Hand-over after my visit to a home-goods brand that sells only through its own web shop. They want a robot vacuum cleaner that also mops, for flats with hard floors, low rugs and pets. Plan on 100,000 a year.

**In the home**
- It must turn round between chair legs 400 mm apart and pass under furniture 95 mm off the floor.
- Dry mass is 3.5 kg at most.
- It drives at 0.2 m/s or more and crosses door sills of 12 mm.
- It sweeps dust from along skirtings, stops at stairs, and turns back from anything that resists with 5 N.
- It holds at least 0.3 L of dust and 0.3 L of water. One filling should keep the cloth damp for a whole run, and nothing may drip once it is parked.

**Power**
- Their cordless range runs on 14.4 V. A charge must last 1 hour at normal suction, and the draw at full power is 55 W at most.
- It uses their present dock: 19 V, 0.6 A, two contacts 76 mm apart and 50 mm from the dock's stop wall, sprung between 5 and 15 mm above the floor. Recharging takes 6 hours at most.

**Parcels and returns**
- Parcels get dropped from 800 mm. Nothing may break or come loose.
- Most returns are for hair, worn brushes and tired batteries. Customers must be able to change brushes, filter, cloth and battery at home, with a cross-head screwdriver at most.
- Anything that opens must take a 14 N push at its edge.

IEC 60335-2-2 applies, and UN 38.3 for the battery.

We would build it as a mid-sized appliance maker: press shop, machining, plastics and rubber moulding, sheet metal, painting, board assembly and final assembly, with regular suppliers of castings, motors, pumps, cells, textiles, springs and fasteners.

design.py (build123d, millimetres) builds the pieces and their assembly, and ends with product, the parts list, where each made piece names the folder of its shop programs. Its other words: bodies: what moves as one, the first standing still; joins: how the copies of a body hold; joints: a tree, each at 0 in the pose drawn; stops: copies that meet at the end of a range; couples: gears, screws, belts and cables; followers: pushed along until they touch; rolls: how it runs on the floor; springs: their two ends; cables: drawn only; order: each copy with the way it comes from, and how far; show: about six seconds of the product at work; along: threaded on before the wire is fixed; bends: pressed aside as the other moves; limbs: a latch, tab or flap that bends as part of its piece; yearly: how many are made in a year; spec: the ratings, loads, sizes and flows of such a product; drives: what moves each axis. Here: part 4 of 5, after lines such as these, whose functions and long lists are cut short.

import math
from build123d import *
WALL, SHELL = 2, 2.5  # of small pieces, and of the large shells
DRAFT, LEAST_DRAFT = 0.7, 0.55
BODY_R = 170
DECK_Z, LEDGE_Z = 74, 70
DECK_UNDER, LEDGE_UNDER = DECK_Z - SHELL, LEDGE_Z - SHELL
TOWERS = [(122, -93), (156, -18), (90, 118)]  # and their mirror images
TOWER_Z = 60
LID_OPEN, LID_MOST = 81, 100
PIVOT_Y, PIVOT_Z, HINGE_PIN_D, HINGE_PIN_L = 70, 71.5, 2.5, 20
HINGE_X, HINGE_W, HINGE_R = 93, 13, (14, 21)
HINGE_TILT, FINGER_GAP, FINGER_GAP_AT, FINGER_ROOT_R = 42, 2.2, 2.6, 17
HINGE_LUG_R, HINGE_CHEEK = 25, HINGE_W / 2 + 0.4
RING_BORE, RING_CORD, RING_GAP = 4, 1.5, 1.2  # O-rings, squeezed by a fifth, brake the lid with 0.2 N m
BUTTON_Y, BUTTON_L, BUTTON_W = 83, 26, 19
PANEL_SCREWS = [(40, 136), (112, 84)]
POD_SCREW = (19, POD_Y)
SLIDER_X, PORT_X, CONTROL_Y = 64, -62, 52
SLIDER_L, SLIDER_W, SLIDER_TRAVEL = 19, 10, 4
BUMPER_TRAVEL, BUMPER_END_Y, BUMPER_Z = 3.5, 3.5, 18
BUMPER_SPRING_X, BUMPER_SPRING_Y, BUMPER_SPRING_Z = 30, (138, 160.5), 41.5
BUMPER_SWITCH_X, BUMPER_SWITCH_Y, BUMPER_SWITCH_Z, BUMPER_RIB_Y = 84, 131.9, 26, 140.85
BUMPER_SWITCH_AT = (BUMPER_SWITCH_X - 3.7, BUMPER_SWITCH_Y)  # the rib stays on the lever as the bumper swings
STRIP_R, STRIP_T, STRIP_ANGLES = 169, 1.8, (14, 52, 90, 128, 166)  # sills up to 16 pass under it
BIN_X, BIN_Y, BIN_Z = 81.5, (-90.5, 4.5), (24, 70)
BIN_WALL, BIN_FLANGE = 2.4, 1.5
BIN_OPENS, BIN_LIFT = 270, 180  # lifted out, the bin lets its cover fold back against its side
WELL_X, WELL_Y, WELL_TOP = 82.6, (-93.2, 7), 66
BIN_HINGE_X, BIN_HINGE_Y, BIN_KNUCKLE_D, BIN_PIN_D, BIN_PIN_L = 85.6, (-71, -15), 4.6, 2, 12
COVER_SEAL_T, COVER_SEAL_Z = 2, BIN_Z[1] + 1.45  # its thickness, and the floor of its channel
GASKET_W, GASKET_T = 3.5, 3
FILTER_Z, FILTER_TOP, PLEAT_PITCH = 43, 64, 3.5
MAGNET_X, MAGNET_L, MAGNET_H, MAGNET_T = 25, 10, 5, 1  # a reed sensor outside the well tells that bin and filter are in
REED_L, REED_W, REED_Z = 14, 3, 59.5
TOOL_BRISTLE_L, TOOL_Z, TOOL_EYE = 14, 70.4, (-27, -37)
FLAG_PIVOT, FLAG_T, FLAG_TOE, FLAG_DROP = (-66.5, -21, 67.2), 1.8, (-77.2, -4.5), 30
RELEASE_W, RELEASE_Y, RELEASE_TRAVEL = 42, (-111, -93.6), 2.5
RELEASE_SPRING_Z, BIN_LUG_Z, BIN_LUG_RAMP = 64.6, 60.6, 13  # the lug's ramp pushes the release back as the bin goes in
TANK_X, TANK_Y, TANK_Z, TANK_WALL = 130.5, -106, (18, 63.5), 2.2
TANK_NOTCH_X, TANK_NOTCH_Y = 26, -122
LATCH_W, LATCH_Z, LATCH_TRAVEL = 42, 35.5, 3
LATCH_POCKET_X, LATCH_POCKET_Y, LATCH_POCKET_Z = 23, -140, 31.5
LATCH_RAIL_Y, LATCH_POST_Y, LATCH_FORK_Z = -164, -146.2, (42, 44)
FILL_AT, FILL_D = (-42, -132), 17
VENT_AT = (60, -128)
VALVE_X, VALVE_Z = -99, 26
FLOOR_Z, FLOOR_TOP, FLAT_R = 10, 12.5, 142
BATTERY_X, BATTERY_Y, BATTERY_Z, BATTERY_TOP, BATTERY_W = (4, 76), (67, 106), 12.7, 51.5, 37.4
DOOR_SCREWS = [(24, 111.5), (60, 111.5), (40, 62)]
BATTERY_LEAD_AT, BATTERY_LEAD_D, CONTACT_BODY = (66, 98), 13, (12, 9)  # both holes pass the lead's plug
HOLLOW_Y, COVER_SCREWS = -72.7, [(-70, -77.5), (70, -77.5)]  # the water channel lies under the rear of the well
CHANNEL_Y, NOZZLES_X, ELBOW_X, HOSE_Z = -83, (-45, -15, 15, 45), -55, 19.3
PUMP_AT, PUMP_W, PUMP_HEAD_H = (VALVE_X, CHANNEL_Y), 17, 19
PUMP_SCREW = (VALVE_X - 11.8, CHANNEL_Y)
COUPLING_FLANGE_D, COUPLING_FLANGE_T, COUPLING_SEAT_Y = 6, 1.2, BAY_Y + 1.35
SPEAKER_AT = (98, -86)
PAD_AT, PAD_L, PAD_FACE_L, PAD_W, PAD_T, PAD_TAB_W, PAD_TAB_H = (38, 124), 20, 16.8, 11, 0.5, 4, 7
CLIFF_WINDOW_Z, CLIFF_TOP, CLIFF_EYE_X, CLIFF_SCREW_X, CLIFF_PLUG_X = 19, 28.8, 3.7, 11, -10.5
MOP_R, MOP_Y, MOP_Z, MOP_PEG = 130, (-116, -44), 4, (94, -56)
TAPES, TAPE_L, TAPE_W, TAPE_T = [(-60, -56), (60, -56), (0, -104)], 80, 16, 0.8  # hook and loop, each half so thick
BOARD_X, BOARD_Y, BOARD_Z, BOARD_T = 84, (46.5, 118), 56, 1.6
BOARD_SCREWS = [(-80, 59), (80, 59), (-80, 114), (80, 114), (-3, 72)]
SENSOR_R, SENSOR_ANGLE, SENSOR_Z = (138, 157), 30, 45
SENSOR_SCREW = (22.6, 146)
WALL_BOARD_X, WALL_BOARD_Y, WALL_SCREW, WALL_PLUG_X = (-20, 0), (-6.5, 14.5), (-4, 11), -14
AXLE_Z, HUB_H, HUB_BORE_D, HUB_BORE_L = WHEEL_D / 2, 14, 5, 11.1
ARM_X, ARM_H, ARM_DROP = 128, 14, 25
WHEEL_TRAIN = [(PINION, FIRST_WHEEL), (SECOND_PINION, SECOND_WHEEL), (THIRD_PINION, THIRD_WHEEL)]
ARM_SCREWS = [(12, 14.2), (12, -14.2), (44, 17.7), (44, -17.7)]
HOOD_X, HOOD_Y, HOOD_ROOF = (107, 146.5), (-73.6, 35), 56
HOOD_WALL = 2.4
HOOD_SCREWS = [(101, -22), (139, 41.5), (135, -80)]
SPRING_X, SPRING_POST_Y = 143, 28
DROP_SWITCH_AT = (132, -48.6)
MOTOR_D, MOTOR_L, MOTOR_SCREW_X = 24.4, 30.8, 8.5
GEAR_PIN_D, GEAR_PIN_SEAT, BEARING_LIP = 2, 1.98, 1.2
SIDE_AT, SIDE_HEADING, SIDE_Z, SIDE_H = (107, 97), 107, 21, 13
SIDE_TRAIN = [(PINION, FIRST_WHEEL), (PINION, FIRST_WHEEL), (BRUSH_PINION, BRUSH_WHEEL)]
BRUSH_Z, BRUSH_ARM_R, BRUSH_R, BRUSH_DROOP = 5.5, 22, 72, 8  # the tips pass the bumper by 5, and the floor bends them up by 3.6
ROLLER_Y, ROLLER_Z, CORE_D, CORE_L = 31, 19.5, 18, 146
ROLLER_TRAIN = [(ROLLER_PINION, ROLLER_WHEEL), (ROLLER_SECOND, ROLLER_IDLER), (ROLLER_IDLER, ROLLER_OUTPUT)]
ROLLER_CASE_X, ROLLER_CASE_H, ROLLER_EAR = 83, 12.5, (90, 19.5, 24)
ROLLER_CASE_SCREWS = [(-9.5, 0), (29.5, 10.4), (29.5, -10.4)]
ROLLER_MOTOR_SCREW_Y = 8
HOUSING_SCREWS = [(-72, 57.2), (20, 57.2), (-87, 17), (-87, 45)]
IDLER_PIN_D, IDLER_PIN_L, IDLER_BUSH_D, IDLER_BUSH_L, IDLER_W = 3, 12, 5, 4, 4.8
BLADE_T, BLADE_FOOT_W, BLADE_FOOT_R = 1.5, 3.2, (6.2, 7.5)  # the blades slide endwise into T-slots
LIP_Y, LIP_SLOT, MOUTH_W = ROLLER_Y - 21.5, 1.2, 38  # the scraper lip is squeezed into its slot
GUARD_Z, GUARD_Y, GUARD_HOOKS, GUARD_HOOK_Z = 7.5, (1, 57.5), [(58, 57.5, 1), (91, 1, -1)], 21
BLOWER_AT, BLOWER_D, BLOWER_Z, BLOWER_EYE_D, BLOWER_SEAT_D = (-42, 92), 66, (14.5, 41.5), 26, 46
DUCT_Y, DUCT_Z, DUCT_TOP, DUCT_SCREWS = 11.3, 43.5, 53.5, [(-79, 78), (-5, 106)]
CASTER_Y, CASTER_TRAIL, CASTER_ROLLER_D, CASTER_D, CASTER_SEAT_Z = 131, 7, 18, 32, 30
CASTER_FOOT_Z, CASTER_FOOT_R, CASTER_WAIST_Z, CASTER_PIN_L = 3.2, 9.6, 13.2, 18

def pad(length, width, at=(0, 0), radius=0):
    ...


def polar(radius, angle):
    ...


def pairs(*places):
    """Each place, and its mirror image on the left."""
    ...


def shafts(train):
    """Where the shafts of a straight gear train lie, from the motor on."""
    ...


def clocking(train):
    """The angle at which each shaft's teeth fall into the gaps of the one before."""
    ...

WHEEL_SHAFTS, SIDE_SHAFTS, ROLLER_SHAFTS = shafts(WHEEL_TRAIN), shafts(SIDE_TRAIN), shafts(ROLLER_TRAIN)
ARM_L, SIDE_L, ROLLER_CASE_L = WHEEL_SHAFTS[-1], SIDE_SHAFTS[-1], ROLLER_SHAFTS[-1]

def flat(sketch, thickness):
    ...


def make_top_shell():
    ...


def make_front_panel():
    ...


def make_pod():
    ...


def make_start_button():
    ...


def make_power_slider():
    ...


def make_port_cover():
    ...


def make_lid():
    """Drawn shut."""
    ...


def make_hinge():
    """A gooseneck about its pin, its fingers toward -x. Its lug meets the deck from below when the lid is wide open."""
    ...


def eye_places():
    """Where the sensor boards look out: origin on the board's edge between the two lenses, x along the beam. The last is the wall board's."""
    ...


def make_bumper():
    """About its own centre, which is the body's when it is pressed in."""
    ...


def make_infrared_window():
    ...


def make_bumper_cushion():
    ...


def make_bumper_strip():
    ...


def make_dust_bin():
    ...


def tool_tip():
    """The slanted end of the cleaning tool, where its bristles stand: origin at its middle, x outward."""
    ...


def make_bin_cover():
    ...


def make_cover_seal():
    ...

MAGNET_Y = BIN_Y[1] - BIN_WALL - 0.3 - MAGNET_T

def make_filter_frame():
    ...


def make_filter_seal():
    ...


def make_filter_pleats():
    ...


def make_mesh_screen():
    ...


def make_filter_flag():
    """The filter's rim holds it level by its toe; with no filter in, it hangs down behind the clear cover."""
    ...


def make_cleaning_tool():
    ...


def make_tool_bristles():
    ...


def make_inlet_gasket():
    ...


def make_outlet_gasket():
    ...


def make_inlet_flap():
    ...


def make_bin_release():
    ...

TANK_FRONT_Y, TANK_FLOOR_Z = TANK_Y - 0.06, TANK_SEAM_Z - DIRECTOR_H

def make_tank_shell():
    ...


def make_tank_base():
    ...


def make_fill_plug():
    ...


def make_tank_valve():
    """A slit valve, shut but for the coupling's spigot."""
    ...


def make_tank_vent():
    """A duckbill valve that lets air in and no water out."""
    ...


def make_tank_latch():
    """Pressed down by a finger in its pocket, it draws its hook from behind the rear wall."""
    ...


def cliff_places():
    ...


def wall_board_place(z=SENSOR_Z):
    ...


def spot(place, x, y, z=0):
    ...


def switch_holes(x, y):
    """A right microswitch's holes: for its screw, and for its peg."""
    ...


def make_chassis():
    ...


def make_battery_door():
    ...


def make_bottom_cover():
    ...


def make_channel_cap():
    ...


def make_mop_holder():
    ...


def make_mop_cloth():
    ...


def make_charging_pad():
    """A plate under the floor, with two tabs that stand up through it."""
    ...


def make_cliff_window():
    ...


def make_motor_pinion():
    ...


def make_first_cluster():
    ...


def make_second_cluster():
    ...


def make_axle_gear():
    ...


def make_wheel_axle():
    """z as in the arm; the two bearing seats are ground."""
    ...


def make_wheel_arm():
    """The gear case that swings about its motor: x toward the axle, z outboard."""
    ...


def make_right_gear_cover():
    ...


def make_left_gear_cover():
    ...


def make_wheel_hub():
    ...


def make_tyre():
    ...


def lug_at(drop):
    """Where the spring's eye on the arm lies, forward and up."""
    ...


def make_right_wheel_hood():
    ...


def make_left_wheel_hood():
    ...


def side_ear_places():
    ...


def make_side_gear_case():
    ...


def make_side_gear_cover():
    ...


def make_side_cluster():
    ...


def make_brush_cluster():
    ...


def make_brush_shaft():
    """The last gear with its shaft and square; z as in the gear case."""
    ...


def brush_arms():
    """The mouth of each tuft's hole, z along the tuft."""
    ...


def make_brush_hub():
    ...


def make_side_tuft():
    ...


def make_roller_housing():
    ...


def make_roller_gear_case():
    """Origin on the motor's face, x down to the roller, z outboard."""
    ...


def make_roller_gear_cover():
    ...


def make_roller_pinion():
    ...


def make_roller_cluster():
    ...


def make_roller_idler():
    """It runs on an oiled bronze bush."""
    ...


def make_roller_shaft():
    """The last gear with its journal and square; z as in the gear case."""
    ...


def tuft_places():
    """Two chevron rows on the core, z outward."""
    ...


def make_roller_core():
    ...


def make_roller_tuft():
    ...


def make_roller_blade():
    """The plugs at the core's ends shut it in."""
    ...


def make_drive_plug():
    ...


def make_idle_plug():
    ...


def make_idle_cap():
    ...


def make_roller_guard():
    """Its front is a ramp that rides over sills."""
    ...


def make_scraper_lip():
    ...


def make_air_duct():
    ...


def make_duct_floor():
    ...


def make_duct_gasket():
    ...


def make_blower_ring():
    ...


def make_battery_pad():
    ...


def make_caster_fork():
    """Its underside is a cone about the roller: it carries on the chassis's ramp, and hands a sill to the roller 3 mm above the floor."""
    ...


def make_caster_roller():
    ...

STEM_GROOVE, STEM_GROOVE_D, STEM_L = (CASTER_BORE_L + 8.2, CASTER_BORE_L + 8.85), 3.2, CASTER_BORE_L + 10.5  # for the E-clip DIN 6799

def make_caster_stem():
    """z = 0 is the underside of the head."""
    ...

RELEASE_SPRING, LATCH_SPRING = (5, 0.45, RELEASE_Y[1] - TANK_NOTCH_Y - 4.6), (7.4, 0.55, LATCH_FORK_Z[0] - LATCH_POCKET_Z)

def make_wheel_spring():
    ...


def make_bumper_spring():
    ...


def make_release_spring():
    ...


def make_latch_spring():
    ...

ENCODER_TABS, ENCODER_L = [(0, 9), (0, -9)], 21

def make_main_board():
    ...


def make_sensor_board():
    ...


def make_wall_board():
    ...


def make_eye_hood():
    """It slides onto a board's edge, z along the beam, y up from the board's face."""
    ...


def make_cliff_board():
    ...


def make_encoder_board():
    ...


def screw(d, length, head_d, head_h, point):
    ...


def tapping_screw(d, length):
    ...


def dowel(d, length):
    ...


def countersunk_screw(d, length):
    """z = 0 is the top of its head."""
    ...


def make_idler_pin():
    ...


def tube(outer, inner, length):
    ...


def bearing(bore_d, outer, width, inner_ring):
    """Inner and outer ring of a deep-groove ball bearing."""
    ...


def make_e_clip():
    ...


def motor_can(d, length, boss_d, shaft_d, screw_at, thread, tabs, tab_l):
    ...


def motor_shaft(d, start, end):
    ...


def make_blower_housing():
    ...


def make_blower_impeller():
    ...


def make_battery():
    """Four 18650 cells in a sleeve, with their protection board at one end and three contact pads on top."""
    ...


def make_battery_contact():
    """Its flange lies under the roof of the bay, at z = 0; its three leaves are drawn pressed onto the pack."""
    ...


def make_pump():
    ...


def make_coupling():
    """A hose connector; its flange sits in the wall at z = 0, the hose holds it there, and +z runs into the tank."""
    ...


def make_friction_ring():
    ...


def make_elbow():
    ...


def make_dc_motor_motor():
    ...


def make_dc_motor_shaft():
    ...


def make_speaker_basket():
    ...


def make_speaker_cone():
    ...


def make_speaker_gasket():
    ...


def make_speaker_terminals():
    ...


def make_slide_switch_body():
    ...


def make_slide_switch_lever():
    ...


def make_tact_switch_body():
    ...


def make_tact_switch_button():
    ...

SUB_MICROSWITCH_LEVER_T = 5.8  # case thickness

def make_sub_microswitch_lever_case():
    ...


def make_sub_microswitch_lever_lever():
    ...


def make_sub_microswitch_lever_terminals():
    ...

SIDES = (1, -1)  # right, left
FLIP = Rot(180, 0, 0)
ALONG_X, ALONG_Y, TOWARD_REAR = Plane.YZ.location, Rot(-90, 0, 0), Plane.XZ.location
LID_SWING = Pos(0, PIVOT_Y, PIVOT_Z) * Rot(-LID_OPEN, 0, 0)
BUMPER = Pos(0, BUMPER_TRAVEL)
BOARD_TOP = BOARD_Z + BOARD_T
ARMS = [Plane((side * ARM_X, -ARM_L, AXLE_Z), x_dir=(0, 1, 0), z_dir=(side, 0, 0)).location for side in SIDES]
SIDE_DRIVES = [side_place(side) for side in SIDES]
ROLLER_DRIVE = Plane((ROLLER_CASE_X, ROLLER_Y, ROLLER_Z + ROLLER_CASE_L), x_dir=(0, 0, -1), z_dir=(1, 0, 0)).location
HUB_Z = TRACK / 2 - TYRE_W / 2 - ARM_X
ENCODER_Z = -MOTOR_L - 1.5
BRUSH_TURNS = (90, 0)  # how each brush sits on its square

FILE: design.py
SWITCH_STROKE = 10.5  # degrees


def on_shaft(frame, train, number, z):
    """The place of a gear on a train's shaft, turned into mesh."""
    return frame * Pos(shafts(train)[number], 0, z) * Rot(0, 0, clocking(train)[number])


def on_bin_front(z, inset=0):
    """Flat against the bin's drafted front wall; y up, z to the rear."""
    return Pos(0, BIN_Y[1] - inset, BIN_Z[1]) * Rot(90 - DRAFT, 0, 0) * Pos(0, -BIN_Z[1], z)


def switch_place(side, x, y, z, facing):
    """A microswitch lies flat, its lever's tip outboard; facing is 1 for a lever at the front, -1 at the rear."""
    over = side != facing
    return Pos(side * x, y, z + over * SUB_MICROSWITCH_LEVER_T) * Rot(0, 0, 90 - 90 * facing) * Rot(0, 180 * over, 0)


ROLLER = on_shaft(ROLLER_DRIVE, ROLLER_TRAIN, 3, -ROLLER_CASE_X)
IDLE_END = Plane((-CORE_L / 2 - 3.5, ROLLER_Y, ROLLER_Z), x_dir=(0, 0, 1), z_dir=(-1, 0, 0)).location
BRUSHES = [on_shaft(drive, SIDE_TRAIN, 3, -SIDE_Z) * Rot(0, 0, turn) for drive, turn in zip(SIDE_DRIVES, BRUSH_TURNS)]
SWITCHES = [switch_place(s, *BUMPER_SWITCH_AT, BUMPER_SWITCH_Z, 1) for s in SIDES] + [switch_place(s, *DROP_SWITCH_AT, HOOD_ROOF + HOOD_WALL, -1) for s in SIDES]
CASTER_AXLE = Pos(0, CASTER_Y - CASTER_TRAIL, CASTER_ROLLER_D / 2) * ALONG_X
BATTERY_AT = (sum(BATTERY_X) / 2, sum(BATTERY_Y) / 2)
SPEAKER = Pos(*SPEAKER_AT, FLOOR_TOP) * FLIP
ROLLER_MOTOR_PLACE = ROLLER_DRIVE * Rot(0, 0, 90)
FERRITE_AT = (110.2, 80, 58)  # the rings hang on their leads
HINGES = [LID_SWING * Pos(side * HINGE_X, 0) * ALONG_X * Rot(0, 0, HINGE_TILT) for side in SIDES]
BLOWER_PLACE = Pos(*BLOWER_AT, BLOWER_Z[0]) * Rot(0, 0, 90)  # its outlet faces the passage along the left wheel
REED_AT = (MAGNET_X, WELL_Y[1] + SHELL + 0.3 + REED_W / 2)
PUMP_SHOULDER = Pos(*PUMP_SCREW, FLOOR_TOP + PUMP_HEAD_H)

# each screw: what it fastens, and its place
SCREWS = [
    *[("shell", Pos(*p, TOWER_Z - 2.2) * FLIP) for p in pairs(*TOWERS)],
    *[("pod", Pos(*p, LEDGE_UNDER) * FLIP) for p in pairs(POD_SCREW)],
    *[("hoods", Pos(*p, AXLE_Z + 2.5)) for p in pairs(*HOOD_SCREWS)],
    *[("roller drive", Pos(ROLLER_EAR[0], ROLLER_Y + side * ROLLER_EAR[1], ROLLER_EAR[2] + 2.5)) for side in SIDES],
    *[("duct", Pos(*p, DUCT_Z + 1.5)) for p in DUCT_SCREWS],
    *[("main board", Pos(*p, BOARD_TOP)) for p in BOARD_SCREWS],
    *[("sensor board", Pos(*p, SENSOR_Z + BOARD_T)) for p in pairs(SENSOR_SCREW)],
    ("latch", Pos(0, LATCH_POST_Y, LATCH_FORK_Z[1] + 0.8)),
    ("pump", PUMP_SHOULDER * Pos(0, 0, 0.8)),
]
SMALL_SCREWS = [
    *[(f"arm {k + 1}", arm * Pos(*p, ARM_H + WALL)) for k, arm in enumerate(ARMS) for p in ARM_SCREWS],
    *[("roller cover", ROLLER_DRIVE * Pos(*p, ROLLER_CASE_H + WALL)) for p in ROLLER_CASE_SCREWS],
    *[("housing", Pos(*p, FLOOR_Z + 0.5) * FLIP) for p in HOUSING_SCREWS],
    *[("cliffs", place * Pos(CLIFF_SCREW_X, 0, CLIFF_TOP + BOARD_T)) for place in cliff_places()],
    ("wall board", wall_board_place() * Pos(*WALL_SCREW, BOARD_T)),
    *[("covers", Pos(*p, FLOOR_Z + 0.8) * FLIP) for p in DOOR_SCREWS + COVER_SCREWS],
    *[(f"brush {k + 1}", brush * Pos(0, 0, BRUSH_Z - 1.2) * FLIP) for k, brush in enumerate(BRUSHES)],
]
SWITCH_SCREWS = [Pos(*p, z + SUB_MICROSWITCH_LEVER_T) for at, z in ((BUMPER_SWITCH_AT, BUMPER_SWITCH_Z), (DROP_SWITCH_AT, HOOD_ROOF + HOOD_WALL)) for p in pairs(switch_holes(*at)[0])]

if __name__ == "__main__":
    hinge, hinge_pin, long_pin = make_hinge(), dowel(HINGE_PIN_D, HINGE_PIN_L), dowel(GEAR_PIN_D, 16)
    arm, pinion, first, second, axle_gear, axle, hub, tyre = (make() for make in (make_wheel_arm, make_motor_pinion, make_first_cluster, make_second_cluster, make_axle_gear, make_wheel_axle, make_wheel_hub, make_tyre))
    wheel_motor, wheel_rotor = motor_can(MOTOR_D, MOTOR_L, 6.4, 2, MOTOR_SCREW_X, 2, ENCODER_TABS, 4), motor_shaft(2, ENCODER_Z - 7, 8)
    side_motor, side_rotor = motor_can(32, 19.5, 6.4, 2, MOTOR_SCREW_X, 2, [(0, 11), (0, -11)], 3), motor_shaft(2, -20, 7)
    axle_rings, pilot_rings, drive_rings, idle_rings = bearing(6, 13, 5, 8.2), bearing(4, 9, 4, 5.6), bearing(8, 16, 5, 10.6), bearing(3, 7, 3, 4.3)
    side_case, side_cover, side_cluster, brush_shaft, brush_hub = (make() for make in (make_side_gear_case, make_side_gear_cover, make_side_cluster, make_brush_shaft, make_brush_hub))
    brush_cluster, eye_hood, tape, strip_screw = make_brush_cluster(), make_eye_hood(), flat(pad(TAPE_L, TAPE_W), TAPE_T), countersunk_screw(2.2, 6.5)
    side_tuft, roller_tuft, blade, bush, magnet = make_side_tuft(), make_roller_tuft(), make_roller_blade(), tube(10, 6, 6), tube(12, 1.97, 3)
    encoder, cliff_board, cliff_window, charging_pad = make_encoder_board(), make_cliff_board(), make_cliff_window(), make_charging_pad()
    switch_case, switch_lever, switch_tabs = make_sub_microswitch_lever_case(), make_sub_microswitch_lever_lever(), make_sub_microswitch_lever_terminals()
    blower_ring, ferrite, panel_screw = make_blower_ring(), tube(12, 5, 12), tapping_screw(2.9, 8)
    wheel_spring, bumper_spring = make_wheel_spring(), make_bumper_spring()
    large_screw, small_screw, long_screw = tapping_screw(2.9, 9.5), tapping_screw(2.2, 6.5), tapping_screw(2.2, 16)
    motor_screw, roller_motor_screw = screw(2, 4, 4, 1.6, 0.24), screw(2.5, 5, 5, 2.1, 0.3)
    friction_ring, cover_pin, switch_screw, large_washer, wave_washer = make_friction_ring(), dowel(BIN_PIN_D, BIN_PIN_L), tapping_screw(1.7, 10), tube(9, 3.2, 0.8), tube(6, 2.7, 0.5)
    assembly = Compound(children=[
        make_chassis(),  # Chassis-1
        make_top_shell(),  # Top shell-1
        make_front_panel(),  # Front panel-1
        make_pod(),  # Pod-1
        make_start_button(),  # Start button-1
        Pos(SLIDER_X - SLIDER_TRAVEL / 2, CONTROL_Y) * make_power_slider(),  # Power slider-1
        Pos(PORT_X, CONTROL_Y) * make_port_cover(),  # Port cover-1
        LID_SWING * Pos(0, -PIVOT_Y, -PIVOT_Z) * make_lid(),  # Lid-1
        *[place * hinge for place in HINGES],  # Hinge
        *[place * Pos(0, 0, side * (HINGE_CHEEK - RING_GAP / 2)) * friction_ring for place in HINGES for side in SIDES],  # Friction ring
        *[Pos(side * HINGE_X - HINGE_PIN_L / 2, PIVOT_Y, PIVOT_Z) * ALONG_X * hinge_pin for side in SIDES],  # Hinge pin
        BUMPER * make_bumper(),  # Bumper-1
        BUMPER * make_infrared_window(),  # Infrared window-1
        BUMPER * make_bumper_cushion(),  # Bumper cushion-1
        BUMPER * make_bumper_strip(),  # Bumper strip-1
        *[Pos(side * BUMPER_SPRING_X, BUMPER_SPRING_Y[0], BUMPER_SPRING_Z) * ALONG_Y * bumper_spring for side in SIDES],  # Bumper spring
        make_dust_bin(),  # Dust bin-1
        make_bin_cover(),  # Bin cover-1
        Pos(0, 0, COVER_SEAL_Z - COVER_SEAL_T) * make_cover_seal(),  # Cover seal-1
        *[Pos(BIN_HINGE_X, y - BIN_PIN_L / 2, BIN_Z[1]) * ALONG_Y * cover_pin for y in BIN_HINGE_Y],  # Cover pin
        make_filter_frame(),  # Filter frame-1
        make_filter_pleats(),  # Filter pleats-1
        make_filter_seal(),  # Filter seal-1
        Pos(0, 0, FILTER_Z - 0.3) * make_mesh_screen(),  # Mesh screen-1
        Pos(MAGNET_X, MAGNET_Y + MAGNET_T / 2, FILTER_TOP - MAGNET_H) * flat(pad(MAGNET_L, MAGNET_T), MAGNET_H),  # Filter magnet-1
        Pos(*REED_AT, REED_Z) * flat(pad(REED_L, REED_W), REED_W),  # Reed sensor-1
        make_filter_flag(),  # Filter flag-1
        Pos(*FLAG_PIVOT) * ALONG_X * Pos(0, 0, -BIN_PIN_L / 2) * cover_pin,  # Cover pin-3
        Pos(0, 0, TOOL_Z) * make_cleaning_tool(),  # Cleaning tool-1
        Pos(0, 0, TOOL_Z) * tool_tip() * make_tool_bristles(),  # Tool bristles-1
        on_bin_front(-GASKET_T) * make_inlet_gasket(),  # Inlet gasket-1
        on_bin_front(-GASKET_T) * make_outlet_gasket(),  # Outlet gasket-1
        on_bin_front(0, BIN_WALL) * make_inlet_flap(),  # Inlet flap-1
        make_bin_release(),  # Bin release-1
        Pos(0, TANK_NOTCH_Y + 2.4, RELEASE_SPRING_Z) * ALONG_Y * make_release_spring(),  # Release spring-1
        make_tank_shell(),  # Tank shell-1
        make_tank_base(),  # Tank base-1
        Pos(*FILL_AT, TANK_Z[0]) * make_fill_plug(),  # Fill plug-1
        Pos(VALVE_X, TANK_FRONT_Y, VALVE_Z) * TOWARD_REAR * make_tank_valve(),  # Tank valve-1
        Pos(*VENT_AT, TANK_Z[1] - 0.2) * make_tank_vent(),  # Tank vent-1
        make_tank_latch(),  # Tank latch-1
        Pos(0, LATCH_POST_Y, LATCH_POCKET_Z) * make_latch_spring(),  # Latch spring-1
        Pos(0, LATCH_POST_Y, LATCH_FORK_Z[1]) * large_washer,  # Large washer-1
        *[place * arm for place in ARMS],  # Wheel arm
        ARMS[0] * make_right_gear_cover(),  # Right gear cover-1
        ARMS[1] * make_left_gear_cover(),  # Left gear cover-1
        *[place * wheel_motor for place in ARMS],  # Wheel motor
        *[place * wheel_rotor for place in ARMS],  # Wheel rotor
        *[place * Pos(0, 0, ENCODER_Z) * FLIP * encoder for place in ARMS],  # Encoder board
        *[place * Pos(0, 0, ENCODER_Z - 6.8) * magnet for place in ARMS],  # Encoder magnet
        *[on_shaft(place, WHEEL_TRAIN, 0, 3) * pinion for place in ARMS],  # Motor pinion
        *[on_shaft(place, WHEEL_TRAIN, 1, 4.4) * first for place in ARMS],  # First cluster
        *[on_shaft(place, WHEEL_TRAIN, 2, 13) * FLIP * second for place in ARMS],  # Second cluster
        *[on_shaft(place, WHEEL_TRAIN, 3, 2.8) * axle_gear for place in ARMS],  # Axle gear
        *[place * Pos(x, 0, -1) * long_pin for place in ARMS for x in WHEEL_SHAFTS[1:3]],  # Gear pin
        *[place * Pos(ARM_L, 0) * axle for place in ARMS],  # Wheel axle
        *[place * Pos(ARM_L, 0, -5) * axle_rings[0] for place in ARMS],  # Axle bearing inner
        *[place * Pos(ARM_L, 0, -5) * axle_rings[1] for place in ARMS],  # Axle bearing outer
        *[place * Pos(ARM_L, 0, ARM_H - 4) * pilot_rings[0] for place in ARMS],  # Pilot bearing inner
        *[place * Pos(ARM_L, 0, ARM_H - 4) * pilot_rings[1] for place in ARMS],  # Pilot bearing outer
        *[place * Pos(ARM_L, 0, HUB_Z) * hub for place in ARMS],  # Wheel hub
        *[place * Pos(ARM_L, 0, HUB_Z) * tyre for place in ARMS],  # Tyre
        make_right_wheel_hood(),  # Right wheel hood-1
        make_left_wheel_hood(),  # Left wheel hood-1
        *[Pos(side * SPRING_X, lug_at(0)[0] + 3.56, lug_at(0)[1]) * ALONG_Y * wheel_spring for side in SIDES],  # Wheel spring
        *[place * side_case for place in SIDE_DRIVES],  # Side gear case
        *[place * side_cover for place in SIDE_DRIVES],  # Side gear cover
        *[place * Pos(0, 0, SIDE_H + WALL) * FLIP * side_motor for place in SIDE_DRIVES],  # Side motor
        *[place * Pos(0, 0, SIDE_H + WALL) * FLIP * side_rotor for place in SIDE_DRIVES],  # Side rotor
        *[on_shaft(place, SIDE_TRAIN, 0, 8.3) * pinion for place in SIDE_DRIVES],  # Motor pinion
        *[on_shaft(place, SIDE_TRAIN, 1, 12.3) * FLIP * side_cluster for place in SIDE_DRIVES],  # Side cluster
        *[on_shaft(place, SIDE_TRAIN, 2, 8.8) * FLIP * brush_cluster for place in SIDE_DRIVES],  # Brush cluster
        *[on_shaft(place, SIDE_TRAIN, 3, 0) * brush_shaft for place in SIDE_DRIVES],  # Brush shaft
        *[place * Pos(x, 0, -2.2) * long_pin for place in SIDE_DRIVES for x in SIDE_SHAFTS[1:3]],  # Gear pin
        *[place * Pos(SIDE_L, 0, -4.2) * bush for place in SIDE_DRIVES],  # Brush bush
        *[place * brush_hub for place in BRUSHES],  # Brush hub
        *[place * mouth * side_tuft for place in BRUSHES for mouth in brush_arms()],  # Side tuft
        make_roller_housing(),  # Roller housing-1
        ROLLER_DRIVE * make_roller_gear_case(),  # Roller gear case-1
        ROLLER_DRIVE * make_roller_gear_cover(),  # Roller gear cover-1
        ROLLER_MOTOR_PLACE * make_dc_motor_motor(),  # Roller motor-1
        ROLLER_MOTOR_PLACE * make_dc_motor_shaft(),  # Roller rotor-1
        on_shaft(ROLLER_DRIVE, ROLLER_TRAIN, 0, 2.5) * make_roller_pinion(),  # Roller pinion-1
        on_shaft(ROLLER_DRIVE, ROLLER_TRAIN, 1, 2.8) * make_roller_cluster(),  # Roller cluster-1
        on_shaft(ROLLER_DRIVE, ROLLER_TRAIN, 2, 7.5) * make_roller_idler(),  # Roller idler-1
        on_shaft(ROLLER_DRIVE, ROLLER_TRAIN, 2, 7.5) * tube(IDLER_BUSH_D, IDLER_PIN_D + 0.01, IDLER_BUSH_L),  # Idler bush-1
        on_shaft(ROLLER_DRIVE, ROLLER_TRAIN, 3, 0) * make_roller_shaft(),  # Roller shaft-1
        ROLLER_DRIVE * Pos(ROLLER_SHAFTS[1], 0, 0.85) * dowel(GEAR_PIN_D, 14),  # Cluster pin-1
        ROLLER_DRIVE * Pos(ROLLER_SHAFTS[2], 0, 7.3) * make_idler_pin(),  # Idler pin-1
        ROLLER_DRIVE * Pos(ROLLER_CASE_L, 0, -5) * drive_rings[0],  # Drive bearing inner-1
        ROLLER_DRIVE * Pos(ROLLER_CASE_L, 0, -5) * drive_rings[1],  # Drive bearing outer-1
        ROLLER * make_roller_core(),  # Roller core-1
        *[ROLLER * place * roller_tuft for place in tuft_places()],  # Roller tuft
        *[ROLLER * Rot(0, 0, a) * Plane((0, 0, 0), x_dir=(0, 0, 1), z_dir=(0, 1, 0)).location * blade for a in (0, 180)],  # Roller blade
        ROLLER * Pos(0, 0, CORE_L / 2) * make_drive_plug(),  # Drive plug-1
        ROLLER * FLIP * Pos(0, 0, CORE_L / 2) * make_idle_plug(),  # Idle plug-1
        IDLE_END * Pos(0, 0, -8) * dowel(3, 12),  # Idle pin-1
        IDLE_END * idle_rings[0],  # Idle bearing inner-1
        IDLE_END * idle_rings[1],  # Idle bearing outer-1
        IDLE_END * make_idle_cap(),  # Idle cap-1
        make_roller_guard(),  # Roller guard-1
        Pos(0, LIP_Y + BLADE_T / 2, GUARD_Z / 2 + 0.7) * TOWARD_REAR * make_scraper_lip(),  # Scraper lip-1
        BLOWER_PLACE * make_blower_housing(),  # Blower housing-1
        BLOWER_PLACE * make_blower_impeller(),  # Blower impeller-1
        *[Pos(*BLOWER_AT, z) * blower_ring for z in (FLOOR_TOP, DUCT_Z - 3)],  # Blower ring
        make_air_duct(),  # Air duct-1
        make_duct_floor(),  # Duct floor-1
        Pos(0, WELL_Y[1] + SHELL + 0.6, BIN_Z[0]) * Rot(90 + LEAST_DRAFT, 0, 0) * Pos(0, -BIN_Z[0], -2) * make_duct_gasket(),  # Duct gasket-1
        Pos(0, CASTER_Y) * make_caster_fork(),  # Caster fork-1
        Pos(0, CASTER_Y, 22) * make_caster_stem(),  # Caster stem-1
        Pos(0, CASTER_Y, 22 + STEM_GROOVE[0]) * make_e_clip(),  # Caster clip-1
        CASTER_AXLE * make_caster_roller(),  # Caster roller-1
        CASTER_AXLE * Pos(0, 0, -CASTER_PIN_L / 2) * dowel(2.5, CASTER_PIN_L),  # Caster pin-1
        Pos(*BATTERY_AT, BATTERY_Z + BATTERY_W / 2) * make_battery(),  # Battery-1
        Pos(*BATTERY_LEAD_AT, BATTERY_TOP) * make_battery_contact(),  # Battery contact-1
        Pos(BATTERY_AT[0] - 8, BATTERY_AT[1], BATTERY_TOP - 2) * make_battery_pad(),  # Battery pad-1
        make_battery_door(),  # Battery door-1
        make_bottom_cover(),  # Bottom cover-1
        make_channel_cap(),  # Channel cap-1
        Pos(ELBOW_X, CHANNEL_Y, HOSE_Z) * make_elbow(),  # Hose elbow-1
        Pos(*PUMP_AT, FLOOR_TOP) * make_pump(),  # Pump-1
        PUMP_SHOULDER * large_washer,  # Large washer-2
        Pos(VALVE_X, COUPLING_SEAT_Y, VALVE_Z) * TOWARD_REAR * make_coupling(),  # Tank coupling-1
        Pos(VALVE_X, CHANNEL_Y - PUMP_W / 2 - 0.2, VALVE_Z) * TOWARD_REAR * tube(4.6, 2.94, 11.5),  # Inlet hose-1
        Pos(VALVE_X + PUMP_W / 2 + 0.2, CHANNEL_Y, HOSE_Z) * ALONG_X * tube(4.6, 2.94, ELBOW_X - VALVE_X - PUMP_W / 2 - 2.7),  # Outlet hose-1
        make_mop_holder(),  # Mop holder-1
        *[Pos(*place, MOP_Z + TAPE_T) * tape for place in TAPES],  # Hook tape
        *[Pos(*place, MOP_Z) * tape for place in TAPES],  # Loop tape
        make_mop_cloth(),  # Mop cloth-1
        *[Pos(*p, FLOOR_Z - PAD_T) * charging_pad for p in pairs(PAD_AT)],  # Charging pad
        SPEAKER * make_speaker_basket(),  # Loudspeaker basket-1

        SPEAKER * make_speaker_cone(),  # Loudspeaker cone-1
        SPEAKER * make_speaker_gasket(),  # Loudspeaker gasket-1
        SPEAKER * make_speaker_terminals(),  # Loudspeaker terminals-1
        *[Pos(*p) * ALONG_Y * Pos(0, 0, -6) * ferrite for p in pairs(FERRITE_AT)],  # Ferrite ring
        Pos(0, 0, BOARD_Z) * make_main_board(),  # Main board-1
        Pos(SLIDER_X, CONTROL_Y, BOARD_TOP) * make_slide_switch_body(),  # Main switch-1
        Pos(SLIDER_X, CONTROL_Y, BOARD_TOP) * make_slide_switch_lever(),  # Main switch lever-1
        Pos(0, BUTTON_Y, BOARD_TOP) * make_tact_switch_body(),  # Start switch-1
        Pos(0, BUTTON_Y, BOARD_TOP) * make_tact_switch_button(),  # Start switch plunger-1
        Pos(0, 0, SENSOR_Z) * make_sensor_board(),  # Sensor board-1
        wall_board_place() * make_wall_board(),  # Wall board-1
        *[place * ALONG_X * eye_hood for place in eye_places()],  # Eye hood
        *[place * Pos(0, 0, CLIFF_TOP + BOARD_T) * FLIP * cliff_board for place in cliff_places()],  # Cliff board
        *[place * Pos(0, 0, CLIFF_WINDOW_Z - 1.5) * cliff_window for place in cliff_places()],  # Cliff window
        *[place * switch_case for place in SWITCHES],  # Microswitch
        *[place * switch_lever for place in SWITCHES],  # Microswitch lever
        *[place * switch_tabs for place in SWITCHES],  # Microswitch terminals
        *[place * large_screw for _, place in SCREWS],  # Screw
        *[Pos(*p, LEDGE_UNDER) * FLIP * panel_screw for p in pairs(*PANEL_SCREWS)],  # Panel screw
        *[place * small_screw for _, place in SMALL_SCREWS],  # Small screw
        *[place * Pos(*p, SIDE_H + WALL) * long_screw for place in SIDE_DRIVES for p in side_ear_places()],  # Long screw
        *[place * Pos(0, side * MOTOR_SCREW_X, WALL) * motor_screw for place in ARMS for side in SIDES],  # Motor screw
        *[place * Pos(0, side * MOTOR_SCREW_X, SIDE_H) * FLIP * motor_screw for place in SIDE_DRIVES for side in SIDES],  # Motor screw
        *[ROLLER_DRIVE * Pos(0, side * ROLLER_MOTOR_SCREW_Y, WALL) * wave_washer for side in SIDES],  # Wave washer
        *[ROLLER_DRIVE * Pos(0, side * ROLLER_MOTOR_SCREW_Y, WALL + 0.5) * roller_motor_screw for side in SIDES],  # Roller motor screw
        *[place * switch_screw for place in SWITCH_SCREWS],  # Switch screw
        *[BUMPER * Pos(*polar(STRIP_R, a), BUMPER_Z - STRIP_T + 0.02) * FLIP * strip_screw for a in STRIP_ANGLES],  # Strip screw
    ])


# ================================================================ the product
X, Y, Z, LEFT, REAR, DOWN = (1, 0, 0), (0, 1, 0), (0, 0, 1), (-1, 0, 0), (0, -1, 0), (0, 0, -1)
BLACK, PURPLE, WHITE, BLUE = "black plastic", "#5b1ca6 plastic", "white plastic", "#4f8ad6 clear"
POM = "acetal (POM)"


def made(material, finish, *names, **more):
    return {name: {"folder": name.lower().replace(" ", "_"), "material": material, "finish": finish, **more} for name in names}


def bought(what, material, finish, grams, **more):
    return {"bought": what, "material": material, "finish": finish, "grams": grams, **more}


def motor(name, what, grams, shaft_grams, screw_at, thread, pitch):
    taps = [{"male": False, "d": thread, "pitch": pitch, "from": [x, y, 0], "to": [x, y, -3]} for x, y in (screw_at, (-screw_at[0], -screw_at[1]))]
    return {f"{name} motor": bought(what, "steel", "zinc steel", grams, threads=taps), f"{name} rotor": bought(what, "steel", "steel", shaft_grams)}


def copies(name, first, last):
    return [f"{name}-{k}" for k in range(first, last + 1)]


def screws(use):
    return [f"{name}-{k + 1}" for name, listed in (("Screw", SCREWS), ("Small screw", SMALL_SCREWS)) for k, (what, _) in enumerate(listed) if what == use]


def put(what, way=None, travel=0, **more):
    return {"put": [what] if isinstance(what, str) else what, **({"from": way, "travel": travel} if way else {}), **more}


def hinge_joint(name, on, at, axis, **more):
    return {"name": name, "type": "hinge", "on": on, "moves": name, "at": at, "axis": axis, **more}


def slide_joint(name, on, at, axis, travel, **more):
    return {"name": name, "type": "slide", "on": on, "moves": name, "at": at, "axis": axis, "range": [0, travel], **more}


def gear_couples(names, train, gears):
    """Each shaft follows the next slower one. names and gears run from the motor to the output."""
    return [{"follows": names[k], "drive": names[k + 1], "ratio": -large[1] / small[1], "between": gears[k:k + 2]} for k, (small, large) in enumerate(train)]


def along(place):
    return tuple(round(v, 6) for v in Plane(place).z_dir)


WHEEL_MOTOR = "brushed DC motor 370 with knurled shaft and rear shaft, 12 V, 5000 rpm, 17 mN m at stall"
SIDE_MOTOR = "brushed DC motor RF-500 with knurled shaft and PTC against stalling, 12 V, 8000 rpm, 8 mN m at stall"
ROLLER_MOTOR = "small brushed DC motor 385 with knurled shaft, 12 V, 9500 rpm"
BLOWER = "brushless motor with blower wheel, scroll and driver, 66 x 27, 14.4 V 20 W, 15000 rpm"
HOOK_AND_LOOP = "low-profile hook-and-loop tape 80 x 16, self-adhesive hook and sew-on loop"
LOUDSPEAKER = "small loudspeaker 20 x 4, 8 ohm, 0.5 W"
MICROSWITCH = "subminiature microswitch with lever, 13 x 6, 3 A, PCB"
MAIN_SWITCH = "slide switch SPDT, 12.7 x 6.9, 4 mm travel, lever 4"
START_SWITCH = "tactile switch 6 x 6 x 5, surface mount, 1.6 N"

pieces = {
    **made("PC-ABS", BLACK, "Top shell", "Front panel", "Pod", "Start button", "Lid", "Bumper", "Bumper strip"),
    **made("PC", BLACK, "Hinge"),
    **made("ABS", BLACK, "Chassis", "Tank latch", "Wheel arm", "Right gear cover", "Left gear cover",
           "Wheel hub", "Right wheel hood", "Left wheel hood", "Side gear case", "Roller housing", "Roller gear case", "Roller guard", "Air duct",
           "Duct floor", "Battery door", "Bottom cover", "Channel cap", "Mop holder", "Eye hood"),
    **made("ABS", PURPLE, "Power slider", "Bin release", "Filter frame", "Roller core"),
    **made("ABS", WHITE, "Filter flag", "Cleaning tool", "Drive plug", "Idle plug"),
    **made("PC", "#b9d2f0 clear", "Dust bin", "Bin cover"),
    **made("PC", BLUE, "Tank shell", "Tank base"),
    **made("acrylic", "#141418 plastic", "Infrared window"),
    **made("PC", "clear", "Cliff window"),
    **made(POM, WHITE, "First cluster", "Axle gear", "Side cluster", "Brush cluster", "Roller cluster", "Roller shaft", "Idle cap"),
    **made("PA6", "#e8e2cf plastic", "Motor pinion", "Second cluster", "Brush shaft", "Roller pinion", "Roller idler", "Caster roller"),
    **made("PA6", BLACK, "Brush hub", "Roller gear cover"),
    **made(POM, BLACK, "Caster fork", "Side gear cover"),
    **made("TPU", "dark grey rubber", "Tyre"),
    **made("TPE", "black rubber", "Bumper cushion"),
    **made("silicone", "black rubber", "Port cover", "Fill plug", "Roller blade", "Scraper lip"),
    **made("rubber EPDM", "black rubber", "Inlet flap"),
    **made("foam", "dark grey foam", "Inlet gasket", "Outlet gasket", "Duct gasket", "Blower ring", "Battery pad"),
    **made("foam", "light grey foam", "Cover seal"),
    **made("fabric", "grey fabric", "Mop cloth"),
    **made("fabric", "white fabric", "Mesh screen"),
    **made("cold-heading steel C10C", "zinc steel", "Wheel axle", "Caster stem"),
    **made("brass C260", "nickel", "Charging pad"),
    **made("stainless steel 304", "stainless steel", "Wheel spring", "Bumper spring", "Release spring", "Latch spring"),
    **made("FR4", "green", "Main board", "Sensor board", "Wall board", "Cliff board", "Encoder board"),
    **motor("Wheel", WHEEL_MOTOR, 51, 1.1, (0, MOTOR_SCREW_X), 2, 0.4),
    **motor("Side", SIDE_MOTOR, 45, 0.65, (0, MOTOR_SCREW_X), 2, 0.4),
    **motor("Roller", ROLLER_MOTOR, 75.2, 0.48, (ROLLER_MOTOR_SCREW_Y, 0), 2.5, 0.45),
    **{f"{name} bearing {race}": {"bought": f"BEARING {size}"} for name, size in (("Axle", 686), ("Pilot", 684), ("Drive", 688), ("Idle", 683)) for race in ("inner", "outer")},
    "Blower housing": bought(BLOWER, "PBT-GF30", BLACK, 110),
    "Blower impeller": bought(BLOWER, "PA6-GF30", "grey plastic", 15),
    "Battery": bought("lithium-ion pack 4S1P 18650, 14.4 V 2600 mAh, with protection board and thermistor", "steel", "blue plastic", 200),
    "Battery contact": bought("battery connector with three spring leaves, 4 pitch, 6 A, with lead", "PBT", BLACK, 0.8),
    "Pump": bought("diaphragm water pump 5 V 1 W, 40 ml/min, 3 mm barbs", "PP", WHITE, 22),
    "Loudspeaker basket": bought(LOUDSPEAKER, "zinc steel", "zinc steel", 2.4),
    "Loudspeaker cone": bought(LOUDSPEAKER, "paper or polyester film", "black", 0.08, flexible=True),
    "Loudspeaker gasket": bought(LOUDSPEAKER, "grey board", "grey", 0.04),
    "Loudspeaker terminals": bought(LOUDSPEAKER, "epoxy board with solder pads", "green", 0.01),
    "Ferrite ring": bought("ferrite ring on a lead, 12 x 5 x 12", "ferrite", "dark grey", 5.5),
    "Encoder magnet": bought("rubber-bonded push-on encoder magnet 12 x 2 x 3, 12 poles", "ferrite", "dark grey", 1.2),
    "Brush bush": bought("sintered bronze bush 6 x 10 x 6", "sintered bronze", "bronze", 2),
    "Idler bush": bought("oiled sintered bronze bush 3 x 5 x 4", "sintered bronze", "bronze", 0.33),
    "Filter magnet": bought("neodymium magnet 10 x 5 x 1, N42, magnetised along its length", "neodymium", "nickel", 0.38),
    "Reed sensor": bought("reed sensor 14 x 3 x 3, normally open, 10 to 15 AT, with lead", "PBT", BLACK, 0.3),
    "Hook tape": bought(HOOK_AND_LOOP, "PA6", BLACK, 0.45),
    "Loop tape": bought(HOOK_AND_LOOP, "fabric", "white fabric", 0.35),
    "Microswitch": bought(MICROSWITCH, "PBT", BLACK, 0.45),
    "Microswitch terminals": bought(MICROSWITCH, "brass", "silver-plated", 0.066),
    "Microswitch lever": bought(MICROSWITCH, "stainless steel 301", "stainless steel", 0.1),
    "Main switch": bought(MAIN_SWITCH, "zinc steel", "zinc steel", 1.54),
    "Main switch lever": bought(MAIN_SWITCH, "POM", BLACK, 0.3),
    "Start switch": bought(START_SWITCH, "PA6", BLACK, 0.25),
    "Start switch plunger": bought(START_SWITCH, "POM", "grey plastic", 0.034),
    "Filter pleats": bought("pleated filter paper, class E11", "paper", "white", 8),
    "Filter seal": bought("self-adhesive foam tape 6 x 1", "foam", "dark grey foam", 0.3),
    "Tool bristles": bought("nylon strip brush 23 x 14", "PA6", WHITE, 0.5),
    "Side tuft": bought("nylon bristle tuft 2.5 x 58", "nylon bristle", "dark grey plastic", 0.2),
    "Roller tuft": bought("nylon bristle tuft 2.5 x 14", "nylon bristle", BLACK, 0.1),
    "Tank valve": bought("cross-slit valve with flanged grommet, for a 7 mm hole and a 3 mm spigot", "silicone", "black rubber", 0.2),
    "Tank vent": bought("duckbill air valve with grommet, for a 4 mm hole", "silicone", "black rubber", 0.1),
    "Tank coupling": bought("barbed hose connector 3 mm with flange", "POM", WHITE, 0.2),
    "Hose elbow": bought("barbed elbow 3 mm", "ABS", WHITE, 0.2),
    "Inlet hose": bought("silicone hose 2.5 x 4.5", "silicone", "clear", 0.2, tube=4.6),
    "Outlet hose": bought("silicone hose 2.5 x 4.5", "silicone", "clear", 0.5, tube=4.6),
    "Large washer": bought("large or penny washer ISO7093 M3, 9 x 0.8, zinc steel", "steel", "zinc steel", 0.35),
    "Wave washer": {"bought": "DIN137 M2.5"},
    "Friction ring": {"bought": "ORING 4x1.5"},
    "Hinge pin": {"bought": "ISO2338 2.5x20"},
    "Cover pin": bought("grooved pin 2 x 12, knurled in its middle third, ISO 8742", "stainless steel 304", "stainless steel", 0.3),
    "Gear pin": {"bought": "ISO2338 2x16"},
    "Cluster pin": {"bought": "ISO2338 2x14"},
    "Idler pin": bought("flat-head pin 3 x 12, knurled at its tip, head 5 x 0.6, hardened steel", "steel", "steel", 0.75),
    "Idle pin": bought("grooved pin 3 x 12, knurled over half its length, ISO 8745", "steel", "steel", 0.66),
    "Caster pin": bought("grooved pin 2.5 x 18, knurled at one end, ISO 8741", "stainless steel 304", "stainless steel", 0.69),
    "Caster clip": {"bought": "DIN6799 3.2"},
    "Screw": {"bought": "TAPPING 2.9x9.5"},
    "Panel screw": {"bought": "TAPPING 2.9x8"},
    "Small screw": {"bought": "TAPPING 2.2x6.5"},
    "Long screw": {"bought": "TAPPING 2.2x16"},
    "Switch screw": {"bought": "TAPPING 1.7x10"},
    "Strip screw": bought("countersunk tapping screw ISO 7050, 2.2 x 6.5, zinc steel", "steel", "zinc steel", 0.15, threads=[{"male": True, "d": 2.2, "pitch": -0.8, "from": [0, 0, -1], "to": [0, 0, -6.5]}]),
    "Motor screw": {"bought": "ISO7045 M2x4"},  # with a locking patch
    "Roller motor screw": {"bought": "ISO7045 M2.5x5"},
}

ROLLER_GEARS = ["Roller pinion-1", "Roller cluster-1", "Roller idler-1", "Roller shaft-1"]
CATCH_BEND = 4.5  # degrees
STRIP_SCREWS, ROLLER_TUFTS = copies("Strip screw", 1, len(STRIP_ANGLES)), copies("Roller tuft", 1, len(tuft_places()))
ROLLER_AXES = ["roller rotor", "roller cluster", "roller idler", "roller"]
bodies = {
    "frame": ["Chassis-1"],
    "lid": ["Lid-1", "Hinge-1", "Hinge-2", *copies("Friction ring", 1, 4)],
    "bumper": ["Bumper-1", "Infrared window-1", "Bumper cushion-1", "Bumper strip-1", *STRIP_SCREWS],
    "bin": ["Dust bin-1", "Filter frame-1", "Filter pleats-1", "Filter seal-1", "Filter magnet-1", "Mesh screen-1", "Inlet gasket-1", "Outlet gasket-1", "Inlet flap-1"],
    "bin cover": ["Bin cover-1", "Cover seal-1", "Cover pin-1", "Cover pin-2", "Cleaning tool-1", "Tool bristles-1"],
    "filter flag": ["Filter flag-1", "Cover pin-3"],
    "bin release": ["Bin release-1"],
    "tank": ["Tank shell-1", "Tank base-1", "Fill plug-1", "Tank valve-1", "Tank vent-1", "Latch spring-1", "Large washer-1", *screws("latch")],
    "tank latch": ["Tank latch-1"],
    "power slider": ["Power slider-1", "Main switch lever-1"],
    "start button": ["Start button-1"],
    "start plunger": ["Start switch plunger-1"],
    "blower": ["Blower impeller-1"],
    "caster": ["Caster fork-1", "Caster stem-1", "Caster clip-1", "Caster pin-1"],
    "caster roller": ["Caster roller-1"],
    "roller rotor": ["Roller rotor-1", "Roller pinion-1"],
    "roller cluster": ["Roller cluster-1"],
    "roller idler": ["Roller idler-1", "Idler bush-1"],
    "roller": ["Roller shaft-1", "Drive bearing inner-1", "Roller core-1", "Drive plug-1", "Idle plug-1", "Idle pin-1", "Idle bearing inner-1", "Roller blade-1", "Roller blade-2", *ROLLER_TUFTS],
}
joins = [
    ["Hinge-1", "Lid-1", "weld"], ["Hinge-2", "Lid-1", "weld"],  # all welds are ultrasonic; the hinges' plates are textured for theirs
    ["Tank shell-1", "Tank base-1", "weld"], ["Air duct-1", "Duct floor-1", "weld"], ["Channel cap-1", "Bottom cover-1", "weld"],
    ["Infrared window-1", "Bumper-1", "glue"], ["Bumper cushion-1", "Bumper-1", "glue"], ["Filter pleats-1", "Filter frame-1", "glue"], ["Tool bristles-1", "Cleaning tool-1", "glue"],
    ["Inlet gasket-1", "Dust bin-1", "glue"], ["Outlet gasket-1", "Dust bin-1", "glue"], ["Inlet flap-1", "Dust bin-1", "glue"], ["Duct gasket-1", "Roller housing-1", "glue"],
    ["Blower ring-1", "Chassis-1", "glue"], ["Blower ring-2", "Duct floor-1", "glue"], ["Battery pad-1", "Chassis-1", "glue"], ["Loudspeaker gasket-1", "Chassis-1", "glue"],
    ["Mesh screen-1", "Filter frame-1", "glue"], ["Filter seal-1", "Filter frame-1", "glue"],
    ["Cover seal-1", "Bin cover-1", "glue"], ["Filter magnet-1", "Filter frame-1", "glue"], ["Reed sensor-1", "Roller housing-1", "glue"], ["Drive plug-1", "Roller core-1", "glue"], ["Idle plug-1", "Roller core-1", "glue"],
    ["Hose elbow-1", "Channel cap-1", "glue"], ["Battery contact-1", "Chassis-1", "glue"], *[[copy, "Chassis-1", "glue"] for copy in copies("Cliff window", 1, 4)],
    *[[copy, "Sensor board-1", "glue"] for copy in copies("Eye hood", 1, 3)], ["Eye hood-4", "Wall board-1", "glue"],
    *[[copy, "Mop holder-1", "glue"] for copy in copies("Hook tape", 1, len(TAPES))], *[[copy, "Mop cloth-1", "sew"] for copy in copies("Loop tape", 1, len(TAPES))],  # the cloth peels off for washing
    ["Filter frame-1", "Dust bin-1", "rests"], ["Mop holder-1", "Chassis-1", "snap"], ["Roller guard-1", "Chassis-1", "snap"], ["Cleaning tool-1", "Bin cover-1", "snap"],
    ["Main switch-1", "Main board-1", "solder"], ["Start switch-1", "Main board-1", "solder"],
    *[[a, b, "press"] for a, b in (
        ("Port cover-1", "Top shell-1"), ("Cover pin-1", "Bin cover-1"), ("Cover pin-2", "Bin cover-1"), ("Fill plug-1", "Tank base-1"), ("Tank valve-1", "Tank shell-1"),
        ("Tank vent-1", "Tank shell-1"), ("Power slider-1", "Main switch lever-1"), ("Caster stem-1", "Caster fork-1"), ("Caster pin-1", "Caster fork-1"),
        ("Roller pinion-1", "Roller rotor-1"), ("Drive bearing inner-1", "Roller shaft-1"), ("Drive bearing outer-1", "Roller gear case-1"),
        ("Idle pin-1", "Idle plug-1"), ("Idle bearing inner-1", "Idle pin-1"), ("Idle bearing outer-1", "Idle cap-1"), ("Scraper lip-1", "Roller guard-1"),
        ("Inlet hose-1", "Pump-1"), ("Inlet hose-1", "Tank coupling-1"), ("Outlet hose-1", "Pump-1"), ("Outlet hose-1", "Hose elbow-1"))],
    ["Cluster pin-1", "Roller gear case-1", "press"], ["Idler pin-1", "Roller gear cover-1", "press"], ["Idler bush-1", "Roller idler-1", "press"], ["Cover pin-3", "Filter flag-1", "press"],
    *[[f"Friction ring-{k + 1}", f"Hinge-{k // 2 + 1}", "press"] for k in range(4)],
    *[[copy, "Roller core-1", "press"] for copy in ROLLER_TUFTS],  # every tuft, on the side brushes too, is anchored by a wire staple
    *[[copy, "Chassis-1", "press"] for copy in copies("Charging pad", 1, 2)],  # their tabs are then twisted above the floor
]
joints = [
    hinge_joint("lid", "frame", (0, PIVOT_Y, PIVOT_Z), LEFT, range=[-LID_OPEN, LID_MOST - LID_OPEN], holds_by=["Friction ring-1", "Top shell-1"]),
    slide_joint("bumper", "frame", (0, BODY_R, LEDGE_Z), REAR, BUMPER_TRAVEL),  # a knock on a flank swings it about the far peg and presses the near switch
    slide_joint("bin release", "frame", (0, RELEASE_Y[1], DECK_UNDER), REAR, RELEASE_TRAVEL),
    slide_joint("bin", "frame", (0, sum(BIN_Y) / 2, BIN_Z[0]), Z, BIN_LIFT, comes_out=True, holds_by="hand", after={"bin release": RELEASE_TRAVEL}),
    hinge_joint("bin cover", "bin", (BIN_HINGE_X, sum(BIN_HINGE_Y) / 2, BIN_Z[1]), Y, range=[0, BIN_OPENS], holds_by="hand", after={"bin release": RELEASE_TRAVEL, "bin": BIN_LIFT, "cover catch": CATCH_BEND}),
    hinge_joint("filter flag", "bin cover", FLAG_PIVOT, LEFT, range=[0, FLAG_DROP]),
    slide_joint("tank", "frame", (0, TANK_Y, TANK_Z[0]), REAR, 70, comes_out=True, after={"tank latch": LATCH_TRAVEL}),
    slide_joint("tank latch", "tank", (0, -160, LATCH_Z), DOWN, LATCH_TRAVEL),
    slide_joint("power slider", "frame", (SLIDER_X, CONTROL_Y, DECK_UNDER), X, SLIDER_TRAVEL, holds_by=["Main switch lever-1", "Main switch-1"]),
    slide_joint("start button", "frame", (0, BUTTON_Y, DECK_Z), DOWN, 0.25, holds_by="hand"),
    slide_joint("start plunger", "frame", (0, BUTTON_Y, BOARD_TOP + 3), DOWN, 0.25),
    hinge_joint("blower", "frame", (*BLOWER_AT, BLOWER_Z[0]), DOWN),
    hinge_joint("caster", "frame", (0, CASTER_Y, CASTER_SEAT_Z), Z),
    hinge_joint("caster roller", "caster", spot(CASTER_AXLE, 0, 0), LEFT),
    *[hinge_joint(name, "frame", spot(ROLLER_DRIVE, x, 0, 6), LEFT) for name, x in zip(ROLLER_AXES, ROLLER_SHAFTS)],
]
stops = [
    {"joint": "lid", "at": -LID_OPEN, "between": ["Lid-1", "Top shell-1"]},
    {"joint": "lid", "at": LID_MOST - LID_OPEN, "between": ["Hinge-1", "Top shell-1"]},
    {"joint": "bin cover", "at": BIN_OPENS, "between": ["Bin cover-1", "Dust bin-1"]},
    {"joint": "filter flag", "at": FLAG_DROP, "between": ["Filter flag-1", "Bin cover-1"]},
]
couples = gear_couples(ROLLER_AXES, ROLLER_TRAIN, ROLLER_GEARS)
followers = [{"joint": "start plunger", "between": ["Start switch plunger-1", "Start button-1"], "toward": -1}, {"joint": "filter flag", "between": ["Filter flag-1", "Filter frame-1"], "toward": 1}]
springs = [
    {"copy": "Release spring-1", "from": ["frame", (0, TANK_NOTCH_Y + 2.4, RELEASE_SPRING_Z)], "to": ["bin release", (0, TANK_NOTCH_Y + 2.4 + RELEASE_SPRING[2], RELEASE_SPRING_Z)]},
    {"copy": "Latch spring-1", "from": ["tank", (0, LATCH_POST_Y, LATCH_POCKET_Z)], "to": ["tank latch", (0, LATCH_POST_Y, LATCH_FORK_Z[0])]},
]
drives = [
    {"joint": "roller", "by": ["Roller motor-1", "Roller rotor-1"], "rated": 0.05, "peak": 0.14, "speed": 7200},
    {"joint": "blower", "by": ["Blower housing-1", "Blower impeller-1"], "rated": 0.01, "peak": 0.02, "speed": 90000},
]
modules = []
